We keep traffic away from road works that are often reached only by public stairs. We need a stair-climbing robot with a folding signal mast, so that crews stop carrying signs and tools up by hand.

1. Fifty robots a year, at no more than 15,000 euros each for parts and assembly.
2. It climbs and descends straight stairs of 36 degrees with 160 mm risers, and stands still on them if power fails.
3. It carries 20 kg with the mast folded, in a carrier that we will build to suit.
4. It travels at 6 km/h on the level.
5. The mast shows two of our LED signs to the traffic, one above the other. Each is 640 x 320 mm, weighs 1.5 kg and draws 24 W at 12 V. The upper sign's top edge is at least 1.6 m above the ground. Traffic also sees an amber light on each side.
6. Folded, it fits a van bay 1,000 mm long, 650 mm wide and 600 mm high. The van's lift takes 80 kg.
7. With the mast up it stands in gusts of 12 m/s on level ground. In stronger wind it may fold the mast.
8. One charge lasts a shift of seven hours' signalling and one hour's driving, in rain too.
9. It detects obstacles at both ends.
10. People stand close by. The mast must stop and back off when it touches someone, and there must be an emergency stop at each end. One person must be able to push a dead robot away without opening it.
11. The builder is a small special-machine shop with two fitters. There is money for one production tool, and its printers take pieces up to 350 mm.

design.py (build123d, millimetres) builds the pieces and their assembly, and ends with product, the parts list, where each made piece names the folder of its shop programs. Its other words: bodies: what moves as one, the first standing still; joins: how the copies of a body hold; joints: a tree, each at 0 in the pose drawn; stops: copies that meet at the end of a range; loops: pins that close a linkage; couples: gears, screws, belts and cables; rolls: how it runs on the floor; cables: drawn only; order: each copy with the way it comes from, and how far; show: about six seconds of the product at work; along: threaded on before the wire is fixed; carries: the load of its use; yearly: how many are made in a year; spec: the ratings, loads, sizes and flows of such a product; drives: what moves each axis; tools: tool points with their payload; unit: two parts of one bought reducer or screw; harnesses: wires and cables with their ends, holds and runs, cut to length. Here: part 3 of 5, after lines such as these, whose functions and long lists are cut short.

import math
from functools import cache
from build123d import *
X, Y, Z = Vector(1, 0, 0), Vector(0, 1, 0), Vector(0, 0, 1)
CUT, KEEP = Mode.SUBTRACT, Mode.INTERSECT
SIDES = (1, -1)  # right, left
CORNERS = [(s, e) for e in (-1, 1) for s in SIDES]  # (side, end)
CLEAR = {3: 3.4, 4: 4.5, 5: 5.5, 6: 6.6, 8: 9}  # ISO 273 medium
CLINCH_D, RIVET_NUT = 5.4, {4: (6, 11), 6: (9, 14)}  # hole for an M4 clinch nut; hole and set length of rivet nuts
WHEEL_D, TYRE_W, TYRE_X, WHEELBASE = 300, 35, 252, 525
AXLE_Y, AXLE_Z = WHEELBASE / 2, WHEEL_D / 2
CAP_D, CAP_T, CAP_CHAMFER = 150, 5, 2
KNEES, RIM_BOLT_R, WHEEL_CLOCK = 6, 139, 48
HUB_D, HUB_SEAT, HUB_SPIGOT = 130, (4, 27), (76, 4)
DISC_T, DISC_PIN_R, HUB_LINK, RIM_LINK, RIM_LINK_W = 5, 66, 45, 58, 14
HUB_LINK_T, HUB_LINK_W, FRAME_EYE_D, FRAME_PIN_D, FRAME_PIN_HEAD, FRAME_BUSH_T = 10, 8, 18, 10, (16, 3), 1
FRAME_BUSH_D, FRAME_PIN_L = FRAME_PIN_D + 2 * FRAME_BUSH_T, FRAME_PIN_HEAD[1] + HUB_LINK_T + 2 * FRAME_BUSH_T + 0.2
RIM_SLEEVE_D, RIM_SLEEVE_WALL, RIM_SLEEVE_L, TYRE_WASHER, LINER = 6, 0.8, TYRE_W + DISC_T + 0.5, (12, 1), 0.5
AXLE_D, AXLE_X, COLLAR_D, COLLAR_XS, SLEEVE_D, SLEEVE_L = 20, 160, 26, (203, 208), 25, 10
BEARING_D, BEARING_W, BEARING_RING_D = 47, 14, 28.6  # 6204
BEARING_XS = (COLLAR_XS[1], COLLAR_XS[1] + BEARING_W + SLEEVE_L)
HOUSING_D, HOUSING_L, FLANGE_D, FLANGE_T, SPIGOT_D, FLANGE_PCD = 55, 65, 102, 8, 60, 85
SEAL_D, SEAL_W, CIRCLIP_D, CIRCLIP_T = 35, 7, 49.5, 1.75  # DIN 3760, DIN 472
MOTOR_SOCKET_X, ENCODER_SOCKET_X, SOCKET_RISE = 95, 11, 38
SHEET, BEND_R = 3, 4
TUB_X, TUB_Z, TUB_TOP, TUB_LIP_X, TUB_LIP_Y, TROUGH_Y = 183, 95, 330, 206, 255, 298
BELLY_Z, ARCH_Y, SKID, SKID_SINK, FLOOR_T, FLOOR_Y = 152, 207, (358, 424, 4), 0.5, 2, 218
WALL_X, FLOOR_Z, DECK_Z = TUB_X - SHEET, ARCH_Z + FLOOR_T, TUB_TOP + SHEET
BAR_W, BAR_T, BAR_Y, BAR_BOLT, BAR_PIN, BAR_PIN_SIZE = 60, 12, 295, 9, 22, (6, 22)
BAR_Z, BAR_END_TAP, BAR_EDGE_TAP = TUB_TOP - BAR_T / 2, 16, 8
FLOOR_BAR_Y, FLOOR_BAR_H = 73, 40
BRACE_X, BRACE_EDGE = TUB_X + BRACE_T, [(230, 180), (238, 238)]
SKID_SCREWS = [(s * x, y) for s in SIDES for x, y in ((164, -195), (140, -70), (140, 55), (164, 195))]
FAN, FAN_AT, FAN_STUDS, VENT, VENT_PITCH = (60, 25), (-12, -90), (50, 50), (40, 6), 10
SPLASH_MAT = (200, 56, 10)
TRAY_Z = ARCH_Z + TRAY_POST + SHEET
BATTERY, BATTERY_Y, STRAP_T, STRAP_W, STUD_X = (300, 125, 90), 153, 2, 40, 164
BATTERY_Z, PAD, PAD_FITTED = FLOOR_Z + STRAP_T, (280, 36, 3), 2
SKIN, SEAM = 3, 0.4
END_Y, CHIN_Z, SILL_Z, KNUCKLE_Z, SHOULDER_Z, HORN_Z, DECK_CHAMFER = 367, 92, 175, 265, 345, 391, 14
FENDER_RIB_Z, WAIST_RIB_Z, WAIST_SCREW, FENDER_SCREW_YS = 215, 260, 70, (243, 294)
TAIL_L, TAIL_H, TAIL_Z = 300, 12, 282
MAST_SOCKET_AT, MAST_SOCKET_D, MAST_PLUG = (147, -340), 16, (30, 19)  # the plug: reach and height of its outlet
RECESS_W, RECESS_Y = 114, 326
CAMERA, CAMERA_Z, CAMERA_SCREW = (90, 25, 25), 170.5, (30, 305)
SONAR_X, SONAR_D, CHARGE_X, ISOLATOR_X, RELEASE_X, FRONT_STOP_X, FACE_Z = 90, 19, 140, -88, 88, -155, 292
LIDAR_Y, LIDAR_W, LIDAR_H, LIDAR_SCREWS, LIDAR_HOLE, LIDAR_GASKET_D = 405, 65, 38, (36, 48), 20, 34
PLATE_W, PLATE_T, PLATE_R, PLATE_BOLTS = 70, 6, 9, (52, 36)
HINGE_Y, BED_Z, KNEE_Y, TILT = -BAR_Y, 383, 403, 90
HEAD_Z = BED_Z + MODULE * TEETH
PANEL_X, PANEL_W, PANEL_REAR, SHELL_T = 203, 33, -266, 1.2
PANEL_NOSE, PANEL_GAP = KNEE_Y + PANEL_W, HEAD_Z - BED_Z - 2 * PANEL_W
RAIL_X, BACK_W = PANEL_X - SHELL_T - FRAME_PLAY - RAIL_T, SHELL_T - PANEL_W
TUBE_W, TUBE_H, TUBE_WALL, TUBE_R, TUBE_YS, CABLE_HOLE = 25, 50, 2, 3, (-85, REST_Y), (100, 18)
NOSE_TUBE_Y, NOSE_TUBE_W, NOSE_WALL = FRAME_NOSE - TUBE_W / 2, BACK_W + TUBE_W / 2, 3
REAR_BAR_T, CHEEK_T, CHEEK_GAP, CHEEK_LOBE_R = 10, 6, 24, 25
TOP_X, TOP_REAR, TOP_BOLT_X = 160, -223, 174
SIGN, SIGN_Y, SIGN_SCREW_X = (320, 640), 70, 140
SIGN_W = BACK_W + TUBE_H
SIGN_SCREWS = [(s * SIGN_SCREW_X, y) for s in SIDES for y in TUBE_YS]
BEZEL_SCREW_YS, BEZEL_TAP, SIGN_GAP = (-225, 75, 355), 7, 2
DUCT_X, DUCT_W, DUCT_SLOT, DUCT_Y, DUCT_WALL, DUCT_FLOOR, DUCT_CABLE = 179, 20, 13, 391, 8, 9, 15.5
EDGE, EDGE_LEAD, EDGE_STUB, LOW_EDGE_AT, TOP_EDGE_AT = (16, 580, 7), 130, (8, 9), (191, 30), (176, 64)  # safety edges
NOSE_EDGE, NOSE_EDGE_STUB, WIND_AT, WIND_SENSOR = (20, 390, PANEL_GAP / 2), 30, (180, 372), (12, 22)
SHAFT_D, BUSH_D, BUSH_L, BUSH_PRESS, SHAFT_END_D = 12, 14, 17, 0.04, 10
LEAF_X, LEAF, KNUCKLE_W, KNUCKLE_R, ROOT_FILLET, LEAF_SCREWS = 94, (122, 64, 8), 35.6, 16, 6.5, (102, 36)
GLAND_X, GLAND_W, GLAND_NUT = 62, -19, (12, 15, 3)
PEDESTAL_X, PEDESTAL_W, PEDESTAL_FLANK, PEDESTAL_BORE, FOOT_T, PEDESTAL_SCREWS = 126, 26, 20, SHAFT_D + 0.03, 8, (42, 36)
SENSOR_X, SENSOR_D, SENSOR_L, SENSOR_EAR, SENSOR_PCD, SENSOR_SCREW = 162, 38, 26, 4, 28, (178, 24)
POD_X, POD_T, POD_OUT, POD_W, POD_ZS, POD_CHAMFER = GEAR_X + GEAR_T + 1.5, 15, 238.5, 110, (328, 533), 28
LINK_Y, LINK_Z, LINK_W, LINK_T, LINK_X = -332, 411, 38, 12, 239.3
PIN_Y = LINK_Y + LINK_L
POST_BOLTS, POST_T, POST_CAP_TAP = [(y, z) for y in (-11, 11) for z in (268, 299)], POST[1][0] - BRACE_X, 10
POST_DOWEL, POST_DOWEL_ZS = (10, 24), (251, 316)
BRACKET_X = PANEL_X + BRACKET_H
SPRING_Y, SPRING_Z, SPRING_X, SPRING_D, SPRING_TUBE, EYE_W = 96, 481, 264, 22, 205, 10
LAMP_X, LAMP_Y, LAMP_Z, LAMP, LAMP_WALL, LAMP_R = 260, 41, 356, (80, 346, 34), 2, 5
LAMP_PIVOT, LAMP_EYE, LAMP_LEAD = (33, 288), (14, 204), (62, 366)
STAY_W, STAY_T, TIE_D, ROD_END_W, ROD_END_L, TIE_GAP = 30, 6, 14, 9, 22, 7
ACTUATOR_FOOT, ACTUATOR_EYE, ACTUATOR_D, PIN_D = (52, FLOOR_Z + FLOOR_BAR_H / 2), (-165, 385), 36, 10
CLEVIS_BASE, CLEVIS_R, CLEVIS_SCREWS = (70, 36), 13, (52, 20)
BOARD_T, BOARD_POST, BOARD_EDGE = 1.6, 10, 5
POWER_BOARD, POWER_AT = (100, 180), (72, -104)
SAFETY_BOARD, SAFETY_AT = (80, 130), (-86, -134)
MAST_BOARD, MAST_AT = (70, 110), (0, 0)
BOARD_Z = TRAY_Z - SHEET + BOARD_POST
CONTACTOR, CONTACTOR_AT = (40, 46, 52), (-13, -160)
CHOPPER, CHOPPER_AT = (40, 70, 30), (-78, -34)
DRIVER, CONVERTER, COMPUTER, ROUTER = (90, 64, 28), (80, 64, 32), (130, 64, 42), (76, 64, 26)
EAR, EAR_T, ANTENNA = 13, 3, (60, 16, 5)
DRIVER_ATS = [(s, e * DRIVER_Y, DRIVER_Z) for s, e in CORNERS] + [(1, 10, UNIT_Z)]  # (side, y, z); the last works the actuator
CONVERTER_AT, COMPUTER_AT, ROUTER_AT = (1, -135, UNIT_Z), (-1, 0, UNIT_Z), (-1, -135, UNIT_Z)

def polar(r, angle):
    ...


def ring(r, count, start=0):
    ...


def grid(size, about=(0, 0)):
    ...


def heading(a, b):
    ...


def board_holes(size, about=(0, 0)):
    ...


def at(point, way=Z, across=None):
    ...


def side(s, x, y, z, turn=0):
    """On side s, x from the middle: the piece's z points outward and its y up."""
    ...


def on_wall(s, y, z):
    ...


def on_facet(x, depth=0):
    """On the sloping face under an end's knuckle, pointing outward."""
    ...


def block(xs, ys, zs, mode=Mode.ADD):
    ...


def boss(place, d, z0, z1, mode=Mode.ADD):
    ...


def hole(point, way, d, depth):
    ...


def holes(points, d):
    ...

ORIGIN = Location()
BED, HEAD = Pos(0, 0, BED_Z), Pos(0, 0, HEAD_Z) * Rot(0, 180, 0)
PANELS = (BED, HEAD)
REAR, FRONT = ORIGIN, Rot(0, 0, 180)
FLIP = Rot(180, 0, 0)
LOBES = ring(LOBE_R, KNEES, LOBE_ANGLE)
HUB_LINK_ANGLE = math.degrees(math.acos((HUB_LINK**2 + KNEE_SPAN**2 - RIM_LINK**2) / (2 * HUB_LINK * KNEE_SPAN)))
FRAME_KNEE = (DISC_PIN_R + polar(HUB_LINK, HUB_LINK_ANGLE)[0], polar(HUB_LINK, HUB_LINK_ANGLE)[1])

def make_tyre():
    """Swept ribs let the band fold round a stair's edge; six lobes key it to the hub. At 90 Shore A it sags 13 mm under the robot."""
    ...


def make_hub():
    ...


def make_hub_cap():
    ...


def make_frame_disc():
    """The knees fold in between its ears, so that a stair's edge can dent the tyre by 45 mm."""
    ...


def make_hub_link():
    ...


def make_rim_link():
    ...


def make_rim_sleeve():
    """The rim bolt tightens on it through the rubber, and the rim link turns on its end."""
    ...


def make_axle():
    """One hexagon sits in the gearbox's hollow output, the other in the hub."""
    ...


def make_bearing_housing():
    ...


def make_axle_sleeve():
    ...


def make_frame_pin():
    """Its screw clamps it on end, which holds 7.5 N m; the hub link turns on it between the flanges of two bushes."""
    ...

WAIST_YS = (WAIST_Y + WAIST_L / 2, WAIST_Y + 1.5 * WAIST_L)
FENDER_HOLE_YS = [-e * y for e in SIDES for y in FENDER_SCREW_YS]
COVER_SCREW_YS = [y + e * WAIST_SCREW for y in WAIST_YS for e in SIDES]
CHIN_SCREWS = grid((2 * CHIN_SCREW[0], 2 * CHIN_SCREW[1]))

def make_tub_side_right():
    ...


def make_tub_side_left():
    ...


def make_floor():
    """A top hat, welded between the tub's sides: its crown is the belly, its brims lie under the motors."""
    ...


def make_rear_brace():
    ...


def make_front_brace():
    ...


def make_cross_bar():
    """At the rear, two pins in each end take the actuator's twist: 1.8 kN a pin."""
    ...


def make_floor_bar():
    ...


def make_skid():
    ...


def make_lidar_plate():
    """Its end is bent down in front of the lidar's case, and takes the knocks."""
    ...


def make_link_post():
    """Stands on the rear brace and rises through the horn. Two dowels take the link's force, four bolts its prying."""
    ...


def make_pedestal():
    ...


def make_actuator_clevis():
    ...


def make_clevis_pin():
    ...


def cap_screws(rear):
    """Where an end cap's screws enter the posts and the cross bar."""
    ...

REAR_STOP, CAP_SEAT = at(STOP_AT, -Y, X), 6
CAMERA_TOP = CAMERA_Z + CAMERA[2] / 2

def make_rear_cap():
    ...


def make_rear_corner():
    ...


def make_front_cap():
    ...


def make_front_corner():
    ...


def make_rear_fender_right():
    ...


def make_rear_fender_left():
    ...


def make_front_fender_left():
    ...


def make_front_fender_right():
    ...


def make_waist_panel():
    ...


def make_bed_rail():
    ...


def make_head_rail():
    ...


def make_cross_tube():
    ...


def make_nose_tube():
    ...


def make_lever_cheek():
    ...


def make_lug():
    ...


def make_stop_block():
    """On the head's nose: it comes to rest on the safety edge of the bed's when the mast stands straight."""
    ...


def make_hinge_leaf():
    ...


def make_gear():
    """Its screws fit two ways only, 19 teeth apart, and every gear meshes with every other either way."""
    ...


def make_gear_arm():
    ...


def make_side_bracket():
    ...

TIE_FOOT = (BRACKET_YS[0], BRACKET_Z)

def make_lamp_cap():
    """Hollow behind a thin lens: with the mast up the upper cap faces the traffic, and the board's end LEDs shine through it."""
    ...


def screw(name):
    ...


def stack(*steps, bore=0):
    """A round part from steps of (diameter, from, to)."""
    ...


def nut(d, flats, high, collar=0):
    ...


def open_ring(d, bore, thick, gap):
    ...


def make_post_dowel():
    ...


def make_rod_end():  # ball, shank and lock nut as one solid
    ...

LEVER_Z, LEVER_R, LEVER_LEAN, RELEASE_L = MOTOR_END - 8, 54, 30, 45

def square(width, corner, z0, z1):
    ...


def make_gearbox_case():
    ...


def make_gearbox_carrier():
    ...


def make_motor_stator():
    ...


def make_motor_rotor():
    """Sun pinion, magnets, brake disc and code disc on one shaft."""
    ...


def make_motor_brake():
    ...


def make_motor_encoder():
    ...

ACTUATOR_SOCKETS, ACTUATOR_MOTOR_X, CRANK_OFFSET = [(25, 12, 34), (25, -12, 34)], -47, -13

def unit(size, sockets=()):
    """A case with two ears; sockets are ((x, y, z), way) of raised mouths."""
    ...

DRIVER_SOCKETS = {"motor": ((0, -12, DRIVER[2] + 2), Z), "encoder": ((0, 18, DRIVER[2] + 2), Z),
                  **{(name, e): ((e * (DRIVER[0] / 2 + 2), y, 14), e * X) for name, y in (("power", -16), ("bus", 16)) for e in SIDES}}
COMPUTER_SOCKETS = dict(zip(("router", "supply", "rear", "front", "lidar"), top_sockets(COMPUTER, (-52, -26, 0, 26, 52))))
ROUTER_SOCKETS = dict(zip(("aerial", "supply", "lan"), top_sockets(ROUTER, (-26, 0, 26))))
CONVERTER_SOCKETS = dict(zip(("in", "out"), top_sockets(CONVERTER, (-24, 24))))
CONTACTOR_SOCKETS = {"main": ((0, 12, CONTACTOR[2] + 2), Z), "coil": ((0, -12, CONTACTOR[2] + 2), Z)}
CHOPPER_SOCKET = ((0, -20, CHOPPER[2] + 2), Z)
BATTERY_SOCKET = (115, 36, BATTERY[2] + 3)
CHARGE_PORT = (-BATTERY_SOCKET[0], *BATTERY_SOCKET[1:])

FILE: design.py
def make_fan():  # frame and impeller as one solid, without the filter mat
    with BuildPart() as fan:
        with BuildSketch():
            RectangleRounded(FAN[0], FAN[0], 4)
            holes([(0, 0)], FAN[0] - 3)
            holes(grid(FAN_STUDS), CLEAR[4])
        extrude(amount=FAN[1])
        boss(ORIGIN, 26, 6, FAN[1])
        with Locations(*[Rot(0, 0, 360 * k / 7) * Pos(20.5, 0, 15) * Rot(40, 0, 0) for k in range(7)]):
            Box(17, 12, 1.2)
    return fan.part


def make_camera():
    with BuildPart() as camera:
        with BuildSketch(Plane.XZ):
            RectangleRounded(CAMERA[0], CAMERA[2], 7)
        extrude(amount=-CAMERA[1])
        for x in (-32, -17, 12, 32):
            hole((x, 0, 0), Y, 9, 1.5)
        for s in SIDES:
            hole((s * CAMERA_SCREW[0], CAMERA_TAP_Y, CAMERA[2] / 2), -Z, 3, 5)
    return camera.part


CAMERA_TAP_Y = RECESS_Y - SKIN - CAMERA_SCREW[1]
LIDAR_Z = TUB_TOP - BAR_T - PLATE_T


def make_lidar():
    with BuildPart() as lidar:
        add(square(LIDAR_W, 6, -LIDAR_H, 0))
        with Locations((0, 0, -LIDAR_H)):
            Sphere(22)
        boss(at((0, 0, FACE_Z - LIDAR_Z), -Y), 12, 0, LIDAR_W / 2 + 4)
        for point in grid(LIDAR_SCREWS):
            hole((*point, 0), -Z, 3, 6)
    return lidar.part


def make_stop_button():
    with BuildPart() as button:
        add(stack((22, -30, 0), (29, 0, 5), (20, 5, 11), (40, 11, 20)))
        fillet(button.edges().sort_by(Axis.Z)[-1], 3)
    return button.part


def make_isolator():
    with BuildPart() as switch:
        add(stack((32, -30, 0), (44, 0, 6)))
        block((-18, 18), (-4, 4), (6, 20))
    return switch.part


def make_release_handle():
    """Unlocked and pulled with 85 N, it lifts all four brakes, and stays out until it is turned back."""
    with BuildPart() as handle:
        add(stack((22, -RELEASE_L, 0), (30, 0, 4), (12, 4, 18)))
        with BuildSketch(Plane.XY.offset(18)):
            SlotOverall(60, 16)
        extrude(amount=9)
        block((-0.8, 0.8), (-3.5, 3.5), (15, 27), CUT)
    return handle.part


def make_mast_plug():
    reach, high = MAST_PLUG
    with BuildPart() as body:
        add(stack((17, 2, 12), (15, 12, high + 8)))
        fillet(body.edges().sort_by(Axis.Z)[-1], 2)
        boss(at((0, 0, high), -X), 11, 0, reach)
        boss(ORIGIN, 12, 2, 10, CUT)
    return body.part


def safety_edge(size, lead, stub):
    """A rubber switching strip; its socket stands out of its back, and is sealed through the sheet that it is stuck to."""
    with BuildPart() as strip:
        Box(*size, align=(Align.CENTER, Align.CENTER, Align.MIN))
        fillet(strip.edges().filter_by(Axis.Y).group_by(Axis.Z)[-1], 5)
        boss(Pos(0, lead), EDGE_STUB[0], -stub, 0)
    return strip.part


def make_sign_seal():
    """An angle of rubber round a bezel's window, which the sign squeezes by a fifth."""
    with BuildPart() as seal:
        for grow, high in ((SIGN_GAP, -SHEET - 1), (SIGN_GAP + 4, 1)):
            with BuildSketch():
                RectangleRounded(SIGN[0] + 2 * grow, SIGN[1] + 2 * grow, grow)
                Rectangle(SIGN[0] - 1, SIGN[1] - 1, mode=CUT)
            extrude(amount=high)
    return seal.part


def make_tail_light():
    with BuildPart() as light:
        with BuildSketch():
            SlotOverall(TAIL_L, TAIL_H)
        extrude(amount=SKIN + 1)
    return light.part


SIGN_BOX_X, SIGN_BOX = 50, (100, 160, 16)  # from, to and depth of the receiver on a sign's back


def make_sign():
    face = PANEL_W - SIGN_W
    with BuildPart() as sign:
        block((-SIGN[0] / 2, SIGN[0] / 2), (SIGN_Y - SIGN[1] / 2, SIGN_Y + SIGN[1] / 2), (0, face))
        block((-SIGN_BOX_X, SIGN_BOX_X), SIGN_BOX[:2], (-SIGN_BOX[2], 0))
        with Locations((0, SIGN_Y, face)):
            with GridLocations(0, 20, 1, 31):  # sun louvres
                Box(SIGN[0], 3, 3, mode=CUT)
        with Locations(*[(*p, face) for p in SIGN_SCREWS]):
            CounterBoreHole(CLEAR[4] / 2, 4.5, 3)
    return sign.part


def make_angle_sensor():
    with BuildPart() as case:
        add(stack((SENSOR_D, 0, SENSOR_L)))
        chamfer(case.edges().filter_by(GeomType.CIRCLE), 1)
        boss(ORIGIN, 18.1, 0, SENSOR_L - 1.5, CUT)
        for e in SIDES:
            hole((0, e * SENSOR_PCD / 2, 0), Z, 3, 6)
    return case.part


def make_angle_sensor_hub():
    with BuildPart() as hub:
        add(stack((18, -13, SENSOR_L - 1.7), bore=SHAFT_D + 0.02))
        hole((0, 0, -9), -X, 4, 10)
    return hub.part


def make_tie_mount():
    with BuildPart() as mount:
        add([square(MOUNT_W, 1, 0, 1.5), square(10, 1, 1.5, MOUNT_H)])
        block((-2, 2), (-6, 6), (1.5, 3), CUT)
    return mount.part


# ---------------------------------------------------------------- Places of the copies
def drive(s, e, x):
    return side(s, x, e * AXLE_Y, AXLE_Z)


def spun(s, e, x):
    return drive(s, e, x) * Rot(0, 0, 90 - s * (90 - WHEEL_CLOCK))


def strut(x, a, b):
    return at((x, *a), (0, b[0] - a[0], b[1] - a[1]), X)


def on_rear(x, w, out=0):
    return at((x, PANEL_REAR - out, BED_Z + w), -Y, X)


WHEELS = [spun(s, e, TYRE_X) for s, e in CORNERS]
SPOKES = [wheel * Rot(0, 0, 360 * k / KNEES) for wheel in WHEELS for k in range(KNEES)]
PIVOTS = [(s, z) for z in (BED_Z, HEAD_Z) for s in SIDES]
NIP_GUARDS = [at((s * POD_X, KNEE_Y, z), -s * X, Y) for s, z in zip(SIDES, (HEAD_Z, BED_Z))]
LAMPS = [side(s, LAMP_X, LAMP_Y, LAMP_Z) for s in SIDES]
ACTUATOR = strut(0, ACTUATOR_FOOT, ACTUATOR_EYE)
SPRINGS = [strut(s * SPRING_X, (SPRING_Y, SPRING_Z), (PIN_Y, LINK_Z)) for s in SIDES]
CLEVIS_PINS = [side(1, -CHEEK_GAP / 2 - CHEEK_T, *p) for p in (ACTUATOR_FOOT, ACTUATOR_EYE)]
TIE_X, TIE_ANGLE = BRACKET_X + TIE_GAP + ROD_END_W / 2, heading(TIE_FOOT, LAMP_EYE)
BOARD_SEATS = [(*p, BOARD_Z) for p in board_holes(POWER_BOARD, POWER_AT) + board_holes(SAFETY_BOARD, SAFETY_AT)]
MAST_BOARD_Z = BED_Z - PANEL_W + BOARD_POST
BOARD_SEATS += [(*p, MAST_BOARD_Z) for p in board_holes(MAST_BOARD, MAST_AT)]
CONTACTOR_PLACE, CHOPPER_PLACE = Pos(*CONTACTOR_AT, TRAY_Z), Pos(*CHOPPER_AT, TRAY_Z) * Rot(0, 0, -90)
BATTERY_PLACE, FAN_PLACE, CLEVIS_PLACE = Pos(0, BATTERY_Y, BATTERY_Z), Pos(*FAN_AT, FLOOR_Z), at((0, FLOOR_BAR_Y, ACTUATOR_FOOT[1]), -Y, X)
ISOLATOR_PLACE, RELEASE_PLACE, FRONT_STOP = (FRONT * at((x, -END_Y, FACE_Z), -Y, X) for x in (ISOLATOR_X, RELEASE_X, FRONT_STOP_X))
STOP_PLACES, CHARGE_PLACE, MAST_SOCKET_PLACE = [REAR_STOP, FRONT_STOP * Rot(0, 0, 90)], FRONT * on_facet(CHARGE_X), Pos(*MAST_SOCKET_AT, DECK_Z)
EDGES = [BED * Pos(s * x, y, e * PANEL_W) * Rot(0, 90 - 90 * e, 0) for e, (x, y) in ((-1, LOW_EDGE_AT), (1, TOP_EDGE_AT)) for s in SIDES]
NOSE_EDGE_PLACE, WIND_PLACE = BED * at((0, PANEL_NOSE, NOSE_TUBE_W), Y, Z), BED * Pos(*WIND_AT, PANEL_W)
DUCTS = [BED * Pos(-DUCT_X, 0), HEAD * Pos(DUCT_X, 0)]
NOSE_SEATS = [panel * at((s * TOP_BOLT_X, NOSE_TUBE_Y, -PANEL_W - pad), -Z) for panel, pad in zip(PANELS, (0, SHEET)) for s in SIDES]
GLANDS = [on_rear(GLAND_X, GLAND_W, LEAF[2]), *[duct * at((0, DUCT_Y - DUCT_WALL, DUCT_CABLE), -Y, Z) for duct in DUCTS]]
FRAME_PIVOTS = [spoke * Pos(*p, -DISC_T) * FLIP for spoke in SPOKES for p in ((DISC_PIN_R, 0), FRAME_KNEE)]
SONARS = [end * on_facet(s * SONAR_X) for end in (REAR, FRONT) for s in SIDES]
TUBE_BUSHES = [panel * at((s * CABLE_HOLE[0], TUBE_YS[k] + TUBE_W / 2, BACK_W + TUBE_H / 2), Y) for panel, s, k in ((BED, 1, 0), (BED, -1, 1), (BED, 1, 1), (HEAD, 1, 1))]
WASHER_T, RIM_WASHER_T = 1.6, 0.8
ANTENNA_PLACE = at((-135, SKIN - END_Y, 305), Y, X)


# Rails
#   48 V, 30 A, all fuses rated 58 V: battery > two-pole isolator > power board (main fuse) > converter (5 A) and, through the contactor,
#     rear axle (15 A), front axle (15 A), tilt driver (10 A), braking chopper (10 A). Each wheel's driver draws 6 A at most: full torque is for stair speed
#   Charge, 4 A: socket > the pack's own charge port (7.5 A, blocking diode), so it charges with the isolator open, and the socket's pins are dead
#   12 V, 10 A: converter > safety board > computer and lidar (4 A), router and fan (1 A), stop loop, coils and tail light (1 A),
#     mast board (7 A) > signs (3 A each), lamps (2 A)
#   5 V and 3.3 V, 0.1 A: regulators on safety and mast board > controllers, sonars, angle sensor
#   A shift of 7 h signalling at 115 W and 1 h driving at 200 W takes 1005 of the pack's 1200 Wh
# Loads and inputs
#   Wheel motors 1-4 and actuator, with their brakes: motor drivers 1-5, harnesses "Motor"; their encoders and the actuator's limit switches: the same drivers, "Encoder"
#   Drivers: CAN and ENABLE from safety board J5, looped from one to the next by "Bus" and "Axle"
#   Stop buttons, one at each end: safety board J11 and J12, "Rear stop" and "Front stop". Channel A switches 12 V to the contactor's coil ("Coil") and the
#     precharge; channel B switches ground to the gate of ENABLE. A bridge between them blows the loop's fuse, and the controller stays off if they differ.
#     Without ENABLE each driver's safe-stop input ramps its motor down, takes the torque off and closes the brake, even while the motors feed the bus
#   Break contacts of the charge socket and the brake release: safety board J8, "Front loom"; either takes coil and ENABLE off
#   Precharge switch, and the bus voltage that shows a welded contactor: safety board J9, "Precharge"; fan: safety board J10, "Fan"
#   Sonars and tail light: safety board J7 and J8, "Rear loom" and "Front loom"; cameras and lidar: the computer, by their own cables
#   Mast board: safety board J3, "Mast feed" and "Mast", to its inlet J1, a Mini-Fit that no sign's VH plug fits
#   Angle sensor, signs and lamps: mast board J6, J2 and J3, J4 and J5, by harnesses of their names
#   Five safety edges and the wind sensor: mast board J7, "Mast sensors". The tilt driver runs only while that board reports every edge free, each 10 ms
MOUNT_W, MOUNT_H, UNDER_BAR, STRAP_TOP = 19, 4.5, TUB_TOP - BAR_T, BATTERY_Z + BATTERY[2] + PAD_FITTED + STRAP_T
BAR_ROWS, BED_FLOOR = (276, 314), BED_Z + BACK_W
TUB_SIDES = {1: "Tub side right-1", -1: "Tub side left-1"}
MOUNTS = {  # the copy it is stuck to, place, way off that face, way of the cable
    **{name: (TUB_SIDES[s], (s * WALL_X, y, z), -s * X, Y) for name, s, y, z in (
        ("feed 1", 1, -50, 256), ("feed 2", 1, 105, 252), ("bus 1", 1, -135, 292), ("bus 2", 1, 140, 284), ("camera wall", -1, -110, 305), ("stop wall", -1, 10, 310))},
    **{f"axle {s} {e}": (f"Cross bar-{1 + (e > 0)}", (s * 60, e * BAR_ROWS[1], UNDER_BAR), -Z, X) for s, e in CORNERS},
    **{name: ("Cross bar-1", (x, -BAR_ROWS[0], UNDER_BAR), -Z, Y) for name, x in (("aerial", -126), ("camera bar", -80), ("rear loom", 0), ("rear stop", 80), ("mast bar", 126))},
    **{name: ("Battery strap-1", (x, BATTERY_Y, STRAP_TOP), Z, Y) for name, x in (("front loom", -100), ("lidar", -60), ("front stop", -35), ("camera strap", -10), ("release", 35), ("main", 70))},
    "contactor": ("Contactor-1", (CONTACTOR_AT[0], CONTACTOR_AT[1] + CONTACTOR[1] / 2, 212), Y, X),
    "mast floor": ("Bed shell-1", (GLAND_X, -200, BED_FLOOR), Z, Y), "sensor floor": ("Bed shell-1", (140, -170, BED_FLOOR), Z, Y),
    **{f"lamp {s}": ("Bed shell-1", (s * 140, LAMP_LEAD[0], BED_FLOOR), Z, X) for s in SIDES},
    "knee floor": ("Bed shell-1", (-CABLE_HOLE[0], 150, BED_FLOOR), Z, Y),
    "knee head": ("LED sign-2", (-CABLE_HOLE[0], 210, HEAD_Z - SIGN_W), Z, Y),
    **{name: ("Bed shell-1", (x, y, BED_FLOOR), Z, way) for name, x, y, way in (("edges", 25, 135, Y), ("edge 1", 135, 200, X), ("edge -1", -135, 225, X), ("nose", CABLE_HOLE[0], 335, Y))},
}
MOUNT_COPIES = {name: f"Tie mount-{k}" for k, name in enumerate(MOUNTS, 1)}
HOLDS = {
    **{name: {"tie": MOUNT_COPIES[name], "at": list(Vector(point) + off * (MOUNT_H + 4)), "along": list(way)} for name, (_, point, off, way) in MOUNTS.items()},
    **{f"gland {n}": {"by": f"Gland-{n}", "at": list((place * Pos(0, 0, 10)).position), "along": list(Y)} for n, place in enumerate(GLANDS, 1)},
    "front fork": {"at": [-55, 285, 235], "along": list(Y)},
}
HARNESSES = []


# Each plug and its socket bear a label with the harness's name
def plug(copy, by, place, mouth, way, **more):
    point = (place * Pos(*mouth)).position
    return {"on": copy, "by": by, "at": list(point), "out": list((place * Pos(Vector(mouth) + way)).position - point), "keyed": "label", **more}


def header(board, ref, **more):
    return {"board": f"{board} board-1", "ref": ref, "keyed": "label", **more}


def driver_plug(n, by, socket, way=0):
    """way: toward the front (1) or the rear (-1), for the sockets that a driver has twice."""
    return plug(f"Motor driver-{n}", by, on_wall(*DRIVER_ATS[n - 1]), *DRIVER_SOCKETS[(socket, -way * DRIVER_ATS[n - 1][0]) if way else socket])


def wires(cores, a="a", b="b", first=1):
    return [[net, f"{a}.{first + k}", f"{b}.{1 + k}", wire, amps] for k, (net, wire, amps) in enumerate(cores)]


def cable(kind, d, cores, a="a", b="b"):
    return {"kind": kind, "d": d, "from": a, "to": b, "cores": [[net, str(k), str(k), colour, 0.1] for k, (net, colour) in enumerate(cores.items(), 1)]}


def supply(net, size, amps):
    return [("GND", f"{size} black", amps), (net, f"{size} red", amps)]


def harness(name, ends, runs, loose=(), cables=(), cover=None, after="Battery nut-1"):
    ends = ends if isinstance(ends, dict) else dict(zip("ab", ends))
    HARNESSES.append({"name": name, "after": after, "ends": ends, "holds": {stop: hold for stop, hold in HOLDS.items() if any(stop in run for run in runs)},
                      "runs": [{"via": run, "cover": cover} if cover else run for run in runs], "wires": list(loose), "cables": list(cables)})


def ready_made(name, ends, run, kind, d, amps):
    harness(name, ends, [run], cables=[{"kind": kind, "d": d, "from": "a", "to": "b", "amps": amps}])


def feed(name, ends, run, net, size, amps, cover="braid", **more):
    """12 V on pins 3 and 4, with a twisted CAN pair on 1 and 2."""
    power = [[net, f"a.{k}", f"b.{k}", wire, amps] for k, (net, wire, amps) in enumerate(supply(net, size, amps), 3)]
    harness(name, ends, [run], power, [cable("2x0.34 twisted pair robot cable", 3.2, {"CANH": "yellow", "CANL": "green"})], cover, **more)


HEAVY, PHASE, MEDIUM = "AWG12 silicone", "AWG14 silicone", "AWG16 silicone"
PHASES = [("U", f"{PHASE} yellow", 10.4), ("V", f"{PHASE} green", 10.4), ("W", f"{PHASE} blue", 10.4), ("FRAME", f"{MEDIUM} black", 0),  # 24 A at peak torque
          ("BRAKE+", f"{MEDIUM} red", 0.4), ("BRAKE-", f"{MEDIUM} white", 0.4)]

ENCODER_CORES = {"+5V": "red", "GND": "black", "CLK+": "green", "CLK-": "yellow", "DATA+": "white", "DATA-": "brown"}
BUS = ("4x0.14 screened twisted-pair cable", 4, {"CANH": "yellow", "CANL": "green", "GND": "black", "ENABLE": "white"})


def sonar_end(n):
    return plug(f"Ultrasonic sensor-{n}", "JST GH 3", SONARS[n - 1], (0, 0, -20), -Z)


def sonar_wires(n, first):
    return wires([("+5V", "AWG26 red", 0.02), ("GND", "AWG26 black", 0.02), (f"ECHO{n}", "AWG26 white", 0.01)], "a", f"sonar{n}", first)


def isolator_end(x):
    return plug("Isolator-1", "screw", ISOLATOR_PLACE, (x, 0, -30), -Z, row=list(Z), pitch=10)


def computer_end(socket, by):
    return plug("Computer-1", by, on_wall(*COMPUTER_AT), *COMPUTER_SOCKETS[socket])


def router_end(socket, by):
    return plug("Router-1", by, on_wall(*ROUTER_AT), *ROUTER_SOCKETS[socket])


def converter_end(socket, by):
    return plug("Converter-1", by, on_wall(*CONVERTER_AT), *CONVERTER_SOCKETS[socket])


def camera_end(n, end):
    return plug(f"Depth camera-{n}", "USB-C", end * Pos(0, SKIN - RECESS_Y, CAMERA_Z), (-CAMERA[0] / 2, CAMERA[1] / 2, 0), -X)


def sign_end(n, **more):
    return plug(f"LED sign-{n}", "Micro-Fit 2x2", PANELS[n - 1] * Pos(0, 0, SIGN_W), (SIGN_BOX_X, sum(SIGN_BOX[:2]) / 2, -SIGN_BOX[2] / 2), X, **more)


harness("Battery", [plug("Battery-1", "XT60", BATTERY_PLACE, BATTERY_SOCKET, Z), isolator_end(-8)], [["a", 200, [75, 222, 298], "b"]], wires(supply("PACK", HEAVY, 29)), cover="braid")
harness("Main feed", [isolator_end(8), header("Power", "J1")], [["a", 230, [60, 255, 300], "main", 220, [80, 30, 265], "b"]], wires(supply("BATTERY", HEAVY, 29)), cover="braid")
harness("Charge", [plug("Charge socket-1", "solder", CHARGE_PLACE, (0, 0, -22), -Z, row=list(X), pitch=8), plug("Battery-1", "XT30", BATTERY_PLACE, CHARGE_PORT, Z)],
        [["a", 195, [-112, 295, 255], [-115, 220, 295], "b"]], wires(supply("CHARGE", MEDIUM, 4)), cover="braid")
harness("Contactor", [header("Power", "J2"), plug("Contactor-1", "XT60", CONTACTOR_PLACE, *CONTACTOR_SOCKETS["main"])], [["a", 150, [22, -150, 279], "b"]],
        wires([("+48V", f"{HEAVY} red", 27), ("DRIVE", f"{HEAVY} orange", 27)]))
harness("Coil", [header("Safety", "J6"), plug("Contactor-1", "JST PH 2", CONTACTOR_PLACE, *CONTACTOR_SOCKETS["coil"])], [["a", 120, [-38, -162, 256], "b"]],
        wires([("STOP", "AWG24 red", 0.25), ("COIL", "AWG24 blue", 0.25)]), cover="twisted")
harness("Precharge", [header("Safety", "J9"), header("Power", "J9")], [["a", 60, "contactor", 160, [60, -100, 225], "b"]],
        wires([("DRIVE_SENSE", "AWG24 white", 0.01), ("PRECHARGE", "AWG24 blue", 0.01)]), cover="twisted")
harness("Fan", [header("Safety", "J10"), plug("Fan-1", "lead", FAN_PLACE, (2 - FAN[0] / 2, -16, FAN[1]), Z, pitch=1.5)], [["a", 115, [-75, -118, 220], "b"]],
        wires(supply("LTE_12V", "AWG24", 0.25)), cover="twisted")
harness("Chopper", [header("Power", "J5"), plug("Braking resistor-1", "XT30", CHOPPER_PLACE, *CHOPPER_SOCKET)], [["a", 140, [70, -131, 232], "contactor", 175, [-92, -95, 238], "b"]],
        wires(supply("BRAKE_48V", MEDIUM, 5.5)), cover="twisted")
harness("Converter in", [header("Power", "J3"), converter_end("in", "XT30")], [["a", 155, [128, -142, 278], "b"]], wires(supply("AUX_48V", MEDIUM, 2.4)), cover="twisted")
harness("Converter out", [converter_end("out", "JST VH 2"), header("Safety", "J1")], [["a", 345, [110, -190, 282], [-60, -195, 270], "b"]], wires(supply("+12V", MEDIUM, 8.9)), cover="twisted")
harness("Rear feed", [header("Power", "J4"), driver_plug(1, "XT30", "power", 1)], [["a", 120, [112, -152, 245], [145, -172, 256], "b"]], wires(supply("REAR_48V", MEDIUM, 12)), cover="twisted")
harness("Front feed", [header("Power", "J7"), driver_plug(3, "XT30", "power", -1)], [["a", 130, [135, -92, 252], "feed 1", 160, "feed 2", 95, "b"]], wires(supply("FRONT_48V", MEDIUM, 12)), cover="twisted")
harness("Tilt feed", [header("Power", "J6"), driver_plug(5, "XT30", "power", -1)], [["a", 130, [124, -100, 232], [152, -78, 200], "b"]], wires(supply("TILT_48V", MEDIUM, 4)), cover="twisted")
harness("Bus 1", [header("Safety", "J5"), driver_plug(2, "JST GH 4", "bus", 1)], [["a", 215, [-108, -88, 262], [-150, -160, 290], "b"]], cables=[cable(*BUS)])
for n, e, mount, lengths in ((1, -1, "bus 1", (130, 68)), (3, 1, "bus 2", (115, 62))):
    harness(f"Bus {2 + n // 2}", [driver_plug(5, "JST GH 4", "bus", e), driver_plug(n, "JST GH 4", "bus", -e)], [["a", lengths[0], [160, e * 88, 258], mount, lengths[1], "b"]], cables=[cable(*BUS)])
    ends = {f"{socket}{k}": driver_plug(n + k, by, socket, e) for k in (0, 1) for socket, by in (("power", "XT30"), ("bus", "JST GH 4"))}
    tails = [[f"{socket}{k}", length, [s * 130, e * y, z], f"axle {s} {e}"] for k, s in enumerate(SIDES) for socket, length, y, z in (("power", 140, 324, 268), ("bus", 132, 326, 286))]
    harness(f"Axle {1 + n // 2}", ends, [*tails, [f"axle 1 {e}", 125, f"axle -1 {e}"]], wires(supply("FRONT_48V" if e > 0 else "REAR_48V", MEDIUM, 6), "power0", "power1"),
            [cable(*BUS, "bus0", "bus1")])
for n, (s, e) in enumerate(CORNERS, 1):
    motor, encoder = (plug(f"Motor {part}-{n}", by, drive(s, e, x), (0, SOCKET_RISE, 0), Y)
                      for part, by, x in (("stator", "Mega-Fit 2x3", MOTOR_SOCKET_X), ("encoder", "Micro-Fit 2x3", ENCODER_SOCKET_X)))
    harness(f"Motor {n}", [driver_plug(n, "Mega-Fit 2x3", "motor"), motor], [["a", 80, "b"]], wires(PHASES), cover="braid")
    harness(f"Encoder {n}", [driver_plug(n, "Micro-Fit 2x4", "encoder"), encoder], [["a", 182, "b"]], cables=[cable("6x0.14 screened twisted-pair cable", 4.8, ENCODER_CORES)])
harness("Motor 5", [driver_plug(5, "Mega-Fit 2x3", "motor"), plug("Actuator body-1", "Mega-Fit 2x3", ACTUATOR, ACTUATOR_SOCKETS[1], X)], [["a", 120, "b"]],
        wires([(net, wire.replace(PHASE, MEDIUM), min(amps, 6.5)) for net, wire, amps in PHASES]), cover="braid")
harness("Encoder 5", [driver_plug(5, "Micro-Fit 2x4", "encoder"), plug("Actuator body-1", "Micro-Fit 2x4", ACTUATOR, ACTUATOR_SOCKETS[0], X)], [["a", 130, [90, 26, 228], "b"]],
        cables=[cable("8x0.14 screened twisted-pair robot cable", 5.4, {**ENCODER_CORES, "LIMIT_IN": "grey", "LIMIT_OUT": "pink"})])
feed("Computer", [header("Safety", "J2"), computer_end("supply", "Micro-Fit 2x2")], ["a", 210, [-112, -125, 255], [-124, -60, 285], "b"], "PC_12V", "AWG20 silicone", 2.7)
harness("Router", [header("Safety", "J4"), router_end("supply", "Micro-Fit 2")], [["a", 135, [-138, -130, 273], "b"]], wires(supply("LTE_12V", "AWG24", 0.4)), cover="twisted")
ready_made("Network", [router_end("lan", "RJ45"), computer_end("router", "RJ45")], ["a", 110, [-154, -78, 300], "b"], "Cat6 slim patch cable", 3.8, 0.1)
ready_made("Aerial", [router_end("aerial", "SMA"), plug("Antenna-1", "lead", ANTENNA_PLACE, (0, 0, ANTENNA[2]), Z)], ["a", 155, [-138, -200, 305], "aerial", 135, [-100, -328, 290], "b"], "coax RG174", 2.8, 0.1)
ready_made("Rear camera", [camera_end(1, REAR), computer_end("rear", "USB-A")], ["a", 180, [-88, -308, 235], "camera bar", 205, "camera wall", 150, [-152, -35, 315], "b"], "USB cable", 4, 0.7)
ready_made("Front camera", [camera_end(2, FRONT), computer_end("front", "USB-A")], ["a", 265, [88, 310, 205], [45, 265, 250], "camera strap", 230, [-105, 50, 305], "b"], "USB cable", 4, 0.7)
ready_made("Lidar", [plug("Lidar-1", "M12 12", Pos(0, LIDAR_Y, FACE_Z), (0, -LIDAR_W / 2 - 4, 0), -Y), computer_end("lidar", "RJ45")],
           ["a", 195, "lidar", 180, [-110, 70, 302], "b"], "Cat6 cable", 5, 0.6)
harness("Rear loom", {"a": header("Safety", "J7"), "tail": plug("Tail light-1", "JST PH 2", Pos(0, SKIN - END_Y, TAIL_Z), (0, 0, 0), Y), "sonar1": sonar_end(1), "sonar2": sonar_end(2)},
        [["a", 200, [-40, -205, 285], "rear loom", 135, "tail"], *[["rear loom", 165, [s * 60, -304, 262], f"sonar{n}"] for n, s in enumerate(SIDES, 1)]],
        wires([("SAFE_12V", "AWG24 red", 0.2), ("TAIL", "AWG24 black", 0.2)], "a", "tail") + sonar_wires(1, 3) + sonar_wires(2, 6), cover="tape")
harness("Front loom", {"a": header("Safety", "J8"), "sonar3": sonar_end(3), "sonar4": sonar_end(4), "charging": plug("Charge socket-1", "JST GH 2", CHARGE_PLACE, (0, 11, -17), Y),
                       "released": plug("Release handle-1", "JST GH 2", RELEASE_PLACE, (-11, 0, -30), -X)},
        [["a", 275, [-84, -55, 235], [-95, 70, 264], "front loom", 150, "front fork", 70, "sonar3"], ["front fork", 165, [30, 312, 235], "sonar4"],
         ["front fork", 135, [-110, 340, 268], "charging"], ["front fork", 100, [-50, 330, 270], "released"]],
        sonar_wires(3, 1) + sonar_wires(4, 4) + wires([("RUN_OUT", "AWG26 yellow", 0.01), ("UNPLUGGED", "AWG26 green", 0.01)], "a", "charging", 7)
        + wires([("UNPLUGGED", "AWG26 green", 0.01), ("RUN", "AWG26 blue", 0.01)], "a", "released", 9), cover="tape")
for n, name, nets, run in ((1, "Rear stop", "SAFE_12V GND LOOP_A LOOP_B", ["a", 255, [-50, -225, 245], [65, -235, 295], "rear stop", 140, [100, -335, 272], "b"]),
                           (2, "Front stop", "LOOP_A LOOP_B STOP STOP_B", ["a", 285, [-84, -140, 262], [-130, -75, 318], "stop wall", 235, [-130, 95, 305], "front stop", 315, [10, 265, 262], [120, 335, 252], "b"])):
    harness(name, [header("Safety", f"J{10 + n}"), plug(f"Stop button-{n}", "Micro-Fit 2x2", STOP_PLACES[n - 1], (-11, 0, -24), -X)], [run],
            wires([(net, f"AWG24 {colour}", 0.3) for net, colour in zip(nets.split(), ("red", "black", "yellow", "blue"))]), cover="sleeve")
MAST_FEED = ("AWG18 silicone", 5)
feed("Mast feed", [header("Safety", "J3"), plug("Mast socket-1", "lead", MAST_SOCKET_PLACE, (0, 0, -10), -Z, row=list(X), pitch=2.5)],
     ["a", 330, [-70, -220, 262], [90, -225, 298], "mast bar", 115, [138, -322, 294], "b"], "MAST_12V", *MAST_FEED)
# Out of doors the wires run in a closed sleeve, on which the glands seal
feed("Mast", [plug("Mast socket-1", "M12 power 4", MAST_SOCKET_PLACE, (-MAST_PLUG[0], 0, MAST_PLUG[1]), -X, drawn="Mast plug-1"), header("Mast", "J1", fitted_in_place=True)],
     ["a", 130, [72, -350, 356], "gland 1", 88, "mast floor", 310, [CABLE_HOLE[0] - 3, TUBE_YS[0], 376], [10, -8, 392], "b"], "MAST_12V>+12V", *MAST_FEED, "sleeve", after="Mast plug-1")
SENSOR_ENDS = {**{f"edge{n}": plug(f"Safety edge-{n}", "JST GH 2", place, (0, EDGE_LEAD, -EDGE_STUB[1]), -Z) for n, place in enumerate(EDGES, 1)},
               "edge5": plug("Nose safety edge-1", "JST GH 2", NOSE_EDGE_PLACE, (0, CABLE_HOLE[0], -NOSE_EDGE_STUB), -Z),
               "wind": plug("Wind sensor-1", "JST GH 3", WIND_PLACE, (0, 0, -WIND_SENSOR[1]), -Z)}
harness("Mast sensors", {"a": header("Mast", "J7"), **SENSOR_ENDS},
        [["a", 135, [22, 55, 380], "edges", 235, [CABLE_HOLE[0], TUBE_YS[1], 376], "nose", 70, "edge5"], ["nose", 120, [150, 372, 364], "wind"],
         *[run for n, s, across, out in ((1, 1, 150, 95), (2, -1, 210, 110))
           for run in (["edges", across, f"edge {s}", out, [s * 178, 180, 382], f"edge{n}"], [f"edge {s}", 105, f"edge{n + 2}"])]],
        [wire for n in range(1, 6) for wire in wires([(f"EDGE{n}", "AWG26 white", 0.01), ("GND", "AWG26 black", 0.01)], "a", f"edge{n}", 2 * n - 1)]
        + wires([("+3V3", "AWG26 red", 0.01), ("GND", "AWG26 black", 0.01), ("WIND", "AWG26 yellow", 0.01)], "a", "wind", 11), cover="tape", after="Mast board-1")
harness("Angle sensor", [plug("Angle sensor-1", "lead", Pos(SENSOR_SCREW[0], HINGE_Y, BED_Z), (0, SENSOR_D / 2, 0), Y, pitch=1), header("Mast", "J6", fitted_in_place=True)],
        [["a", 125, [SENSOR_SCREW[0], -245, BED_Z], "sensor floor", 225, [CABLE_HOLE[0] + 4, TUBE_YS[0], 378], [55, -48, 390], "b"]],
        cables=[cable("3x0.14 cable", 3, {"+5V": "red", "GND": "black", "ANGLE": "white"})], after="Angle sensor-1")
for n, s in enumerate(SIDES, 1):
    harness(f"Lamp {n}", [header("Mast", f"J{3 + n}", fitted_in_place=True, after="Mast board-1"), {"board": f"Lamp board-{n}", "ref": "J1", "out": list(-s * X)}],
            [["a", 160, [s * 60, 20, 385], f"lamp {s}", 155, [s * RAIL_X, *LAMP_LEAD], [s * LAMP_X, *LAMP_LEAD], "b"]],
            wires([("LAMP_12V>+12V", "AWG24 silicone red", 0.5), (f"{'RIGHT' if s > 0 else 'LEFT'}>GND", "AWG24 silicone black", 0.5)]), cover="shrink", after=f"Lamp board-{n}")
feed("Bed sign", [header("Mast", "J2"), sign_end(1)], ["a", 195, [40, 62, 390], [92, 108, 388], "b"], "BED_12V", "AWG20 silicone", 2, after="Mast board-1")
feed("Head sign", [header("Mast", "J3"), sign_end(2, fitted_in_place=True)],
     ["a", 190, [-70, 60, 388], "knee floor", 270, [-CABLE_HOLE[0], TUBE_YS[1], 376], "gland 2", 165, [-DUCT_X, 432, (BED_Z + HEAD_Z) / 2], "gland 3", 210,
      [-CABLE_HOLE[0], TUBE_YS[1], 485], "knee head", 105, "b"], "HEAD_12V", "AWG20 silicone", 2, "sleeve", after="Mast board-1")


def bowden(e, *way):
    """From the release handle to an axle: its sheath bears on one brake's lever and its wire draws the other's, so both get the same force."""
    y, z = polar(LEVER_R, 90 - LEVER_LEAN)
    near, far = (Vector(-k * e * (WALL_X + LEVER_Z + 5), e * (AXLE_Y - y), AXLE_Z + z) for k in SIDES)
    sheath = [((RELEASE_PLACE * Pos(4 * e, 0, -RELEASE_L)).position, -Y), *way, (near, e * X)]
    return [{"d": d, "finish": finish, "through": [["chassis", list(point), list(along)] for point, along in points]}
            for d, finish, points in ((5, "black plastic", sheath), (1.5, "steel", [(near, e * X), (far, e * X)]))]


BOWDENS = bowden(1, ((-92, 238, 250), -Z)) + bowden(-1, (HOLDS["release"]["at"], -Y), ((55, -110, 305), -Y), ((95, -235, 250), -Z))

if __name__ == "__main__":
    tyre, hub, hub_cap, disc, hub_link, rim_link = make_tyre(), make_hub(), make_hub_cap(), make_frame_disc(), make_hub_link(), make_rim_link()
    axle, sleeve, housing, rim_sleeve, frame_pin = make_axle(), make_axle_sleeve(), make_bearing_housing(), make_rim_sleeve(), make_frame_pin()
    frame_bush = stack((FRAME_BUSH_D + BUSH_PRESS, -HUB_LINK_T / 2, 0), (FRAME_EYE_D, 0, FRAME_BUSH_T), bore=FRAME_PIN_D + 0.04)
    rim_bush = stack((RIM_SLEEVE_D + 2 * LINER + BUSH_PRESS, 0, DISC_T), bore=RIM_SLEEVE_D + 0.05)
    case, carrier, stator, rotor, brake, encoder = make_gearbox_case(), make_gearbox_carrier(), make_motor_stator(), make_motor_rotor(), make_motor_brake(), make_motor_encoder()
    inner_ring, outer_ring = stack((BEARING_RING_D, 0, BEARING_W), bore=AXLE_D), stack((BEARING_D, 0, BEARING_W), bore=BEARING_RING_D + 0.1)
    seal, circlip = stack((SEAL_D, 0, SEAL_W), bore=SLEEVE_D), open_ring(CIRCLIP_D, 41, CIRCLIP_T, 8)
    bar, waist, post, pedestal, leaf, pin = make_cross_bar(), make_waist_panel(), make_link_post(), make_pedestal(), make_hinge_leaf(), make_clevis_pin()
    bed_rail, head_rail, tube, nose_tube, cheek = make_bed_rail(), make_head_rail(), make_cross_tube(), make_nose_tube(), make_lever_cheek()
    gear, arm, bracket, one_lug, stop_block, sign = make_gear(), make_gear_arm(), make_side_bracket(), make_lug(), make_stop_block(), make_sign()
    lamp_cap, rod_end, driver, camera, rim_nut = make_lamp_cap(), make_rod_end(), unit(DRIVER, DRIVER_SOCKETS.values()), make_camera(), nut(4, 7, 3.2, 5)
    bush, washer, wide_washer = stack((BUSH_D + BUSH_PRESS, 1 - BUSH_L, 0), (20, 0, 1), bore=SHAFT_D + 0.06), stack((16, 0, WASHER_T), bore=8.4), stack((18, 0, WASHER_T), bore=6.4)
    tie_mount, clinch_nut = make_tie_mount(), stack((CLINCH_D, -0.9, 0), (7.9, 0, 2), bore=4)
    rim_washer, tyre_washer = (stack((d, 0, thick), bore=4.3) for d, thick in ((9, RIM_WASHER_T), TYRE_WASHER))
    assembly = Compound(children=[
        ORIGIN * make_tub_side_right(),  # Tub side right-1
        ORIGIN * make_tub_side_left(),  # Tub side left-1
        ORIGIN * make_floor(),  # Floor-1
        *[end * Pos(0, -BAR_Y, BAR_Z) * bar for end in (REAR, FRONT)],  # Cross bar
        *[side(e, e * s * (TUB_X if e == s else BRACE_X), 0, 0) * make_rear_brace() for s, e in CORNERS[:2]],  # Rear brace
        *[side(e, e * s * (TUB_X if e == s else BRACE_X), 0, 0) * make_front_brace() for s, e in CORNERS[2:]],  # Front brace
        *[side(s, BRACE_X, e * BAR_Y + k * BAR_BOLT, BAR_Z) * screw("Bar bolt") for s, e in CORNERS for k in SIDES],  # Bar bolt
        *[side(s, BRACE_X, HINGE_Y + e * BAR_PIN, BAR_Z) * stack((BAR_PIN_SIZE[0], -BAR_PIN_SIZE[1], 0), bore=3.6) for s in SIDES for e in SIDES],  # Bar pin
        CLEVIS_PLACE * Pos(0, 0, -BAR_T / 2) * make_floor_bar(),  # Floor bar-1
        CLEVIS_PLACE * make_actuator_clevis(),  # Actuator clevis-1
        *[CLEVIS_PLACE * Pos(*p, FOOT_T) * screw("Clevis bolt") for p in grid(CLEVIS_SCREWS)],  # Clevis bolt
        *[drive(s, e, WALL_X) * case for s, e in CORNERS],  # Gearbox case
        *[spun(s, e, WALL_X) * carrier for s, e in CORNERS],  # Gearbox carrier
        *[drive(s, e, WALL_X) * stator for s, e in CORNERS],  # Motor stator
        *[drive(s, e, WALL_X) * rotor for s, e in CORNERS],  # Motor rotor
        *[drive(s, e, WALL_X) * Rot(0, 0, s * e * LEVER_LEAN) * brake for s, e in CORNERS],  # Motor brake
        *[drive(s, e, WALL_X) * encoder for s, e in CORNERS],  # Motor encoder
        *[drive(s, e, BRACE_X) * housing for s, e in CORNERS],  # Bearing housing
        *[drive(s, e, BRACE_X + FLANGE_T) * Pos(*p) * screw("Housing bolt") for s, e in CORNERS for p in ring(FLANGE_PCD / 2, 4, 45)],  # Housing bolt
        *[drive(s, e, x) * outer_ring for s, e in CORNERS for x in BEARING_XS],  # Bearing outer ring
        *[drive(s, e, x) * inner_ring for s, e in CORNERS for x in BEARING_XS],  # Bearing inner ring
        *[drive(s, e, BEARING_XS[0] - CIRCLIP_T) * circlip for s, e in CORNERS],  # Circlip
        *[drive(s, e, BRACE_X + HOUSING_L - SEAL_W) * seal for s, e in CORNERS],  # Lip seal
        *[spun(s, e, AXLE_X) * axle for s, e in CORNERS],  # Axle
        *[drive(s, e, x + BEARING_W) * sleeve for s, e in CORNERS for x in BEARING_XS],  # Axle sleeve
        *[wheel * hub for wheel in WHEELS],  # Hub
        *[wheel * Pos(0, 0, HUB_SEAT[1]) * stack((30, 0, 2.5), bore=8.4) for wheel in WHEELS],  # Hub washer
        *[wheel * Pos(0, 0, HUB_SEAT[1] + 2.5) * screw("Hub bolt") for wheel in WHEELS],  # Hub bolt
        *[spun(s, e, TYRE_X + TYRE_W / 2) * (ORIGIN if s > 0 else FLIP) * tyre for s, e in CORNERS],  # Tyre
        *[wheel * Pos(0, 0, TYRE_W) * hub_cap for wheel in WHEELS],  # Hub cap
        *[wheel * Pos(*p, TYRE_W + CAP_T) * screw("Cap screw") for wheel in WHEELS for p in LOBES],  # Cap screw
        *[wheel * Pos(0, 0, -DISC_T) * disc for wheel in WHEELS],  # Frame disc
        *[spoke * Pos(DISC_PIN_R, 0, -DISC_T - FRAME_BUSH_T - HUB_LINK_T) * Rot(0, 0, HUB_LINK_ANGLE) * hub_link for spoke in SPOKES],  # Hub link
        *[spoke * Pos(RIM_BOLT_R, 0, -DISC_T) * Rot(0, 0, heading((RIM_BOLT_R, 0), FRAME_KNEE)) * rim_link for spoke in SPOKES],  # Rim link
        *[pivot * Pos(0, 0, FRAME_BUSH_T) * face * frame_bush for pivot in FRAME_PIVOTS for face in (FLIP, Pos(0, 0, HUB_LINK_T))],  # Frame bush
        *[spoke * Pos(RIM_BOLT_R, 0, -DISC_T) * rim_bush for spoke in SPOKES],  # Rim bush
        *[pivot * Pos(0, 0, FRAME_PIN_L) * FLIP * frame_pin for pivot in FRAME_PIVOTS],  # Frame pin
        *[pivot * Pos(0, 0, FRAME_PIN_L) * screw("Knee screw") for pivot in FRAME_PIVOTS],  # Knee screw
        *[spoke * Pos(RIM_BOLT_R, 0, TYRE_W) * FLIP * rim_sleeve for spoke in SPOKES],  # Rim sleeve
        *[spoke * Pos(RIM_BOLT_R, 0, TYRE_W) * tyre_washer for spoke in SPOKES],  # Tyre washer
        *[spoke * Pos(RIM_BOLT_R, 0, TYRE_W + TYRE_WASHER[1]) * screw("Rim bolt") for spoke in SPOKES],  # Rim bolt
        *[spoke * Pos(RIM_BOLT_R, 0, TYRE_W - RIM_SLEEVE_L) * FLIP * rim_washer for spoke in SPOKES],  # Rim washer
        *[spoke * Pos(RIM_BOLT_R, 0, TYRE_W - RIM_SLEEVE_L - RIM_WASHER_T) * FLIP * rim_nut for spoke in SPOKES],  # Rim nut
        REAR * make_rear_fender_right(),  # Rear fender right-1
        REAR * make_rear_fender_left(),  # Rear fender left-1
        FRONT * make_front_fender_right(),  # Front fender right-1
        FRONT * make_front_fender_left(),  # Front fender left-1
        *[Pos(0, y) * end * waist for y in WAIST_YS for end in (REAR, FRONT)],  # Waist panel
        *[on_wall(s, y, WAIST_RIB_Z) * screw("Cover screw") for s in SIDES for y in COVER_SCREW_YS],  # Cover screw
        *[on_wall(s, y, FENDER_RIB_Z) * screw("Fender screw") for s in SIDES for y in FENDER_HOLE_YS],  # Fender screw
        *[Pos(0, LINK_Y) * end * post for end in (REAR, FRONT)],  # Link post
        *[on_wall(s, LINK_Y + y, z) * screw("Post bolt") for s in SIDES for y, z in POST_BOLTS],  # Post bolt
        *[side(s, WALL_X, LINK_Y, z) * make_post_dowel() for s in SIDES for z in POST_DOWEL_ZS],  # Post dowel
        REAR * make_rear_cap(),  # Rear cap-1
        REAR * make_rear_corner(),  # Rear corner-1
        FRONT * make_front_cap(),  # Front cap-1
        FRONT * make_front_corner(),  # Front corner-1
        *[end * at(p, -Y) * Pos(0, 0, CAP_SEAT) * screw("End screw") for end in (REAR, FRONT) for p in cap_screws(end is REAR)],  # End screw
        Pos(0, 0, BELLY_Z) * make_skid(),  # Skid-1
        *[at((*p, BELLY_Z + SKID_SINK), -Z) * screw("Belly screw") for p in SKID_SCREWS],  # Belly screw
        *[at((*p, CHIN_Z), -Z) * screw("Chin screw") for p in CHIN_SCREWS],  # Chin screw
        at((0, SKIN - END_Y, TAIL_Z), -Y, X) * make_tail_light(),  # Tail light-1
        *[place * make_stop_button() for place in STOP_PLACES],  # Stop button
        RELEASE_PLACE * make_release_handle(),  # Release handle-1
        CHARGE_PLACE * stack((22, -22, 0), (30, 0, 4), (25, 4, 12)),  # Charge socket-1
        *[place * Pos(0, 0, -SKIN) * FLIP * nut(22, 27, 4) for place in (REAR_STOP, CHARGE_PLACE, RELEASE_PLACE, FRONT_STOP)],  # Panel nut
        ISOLATOR_PLACE * make_isolator(),  # Isolator-1
        ISOLATOR_PLACE * Pos(0, 0, -SKIN) * FLIP * nut(32, 38, 5),  # Isolator nut-1
        *[place * stack((SONAR_D - 0.3, -20, 0), (SONAR_D + 0.8, -SKIN - 1.5, -SKIN - 0.2), (23, 0, 1.5)) for place in SONARS],  # Ultrasonic sensor
        *[end * Pos(0, SKIN - RECESS_Y, CAMERA_Z) * camera for end in (REAR, FRONT)],  # Depth camera
        *[end * Pos(s * CAMERA_SCREW[0], -CAMERA_SCREW[1], CAMERA_TOP + CAP_SEAT) * screw("Camera screw") for end in (REAR, FRONT) for s in SIDES],  # Camera screw
        MAST_SOCKET_PLACE * stack((MAST_SOCKET_D, -10, 0), (20, 0, 2), (12, 2, 10)),  # Mast socket-1
        MAST_SOCKET_PLACE * Pos(0, 0, -SKIN) * FLIP * nut(MAST_SOCKET_D, 19, 3),  # Socket nut-1
        MAST_SOCKET_PLACE * make_mast_plug(),  # Mast plug-1
        *[Pos(0, e * AXLE_Y, TUB_Z + FLOOR_T + SPLASH_MAT[2] / 2) * Box(*SPLASH_MAT) for e in SIDES],  # Splash mat
        Pos(0, BAR_Y, LIDAR_Z) * make_lidar_plate(),  # Lidar plate-1
        *[Pos(*p, TUB_TOP) * screw("Plate bolt") for p in grid(PLATE_BOLTS, (0, BAR_Y))],  # Plate bolt
        Pos(0, LIDAR_Y, LIDAR_Z) * make_lidar(),  # Lidar-1
        at((0, END_Y, FACE_Z), Y) * stack((LIDAR_GASKET_D, 0, LIDAR_Y - LIDAR_W / 2 - END_Y), bore=LIDAR_HOLE),  # Lidar gasket-1
        *[Pos(*p, LIDAR_Z + PLATE_T) * screw("Lidar screw") for p in grid(LIDAR_SCREWS, (0, LIDAR_Y))],  # Lidar screw
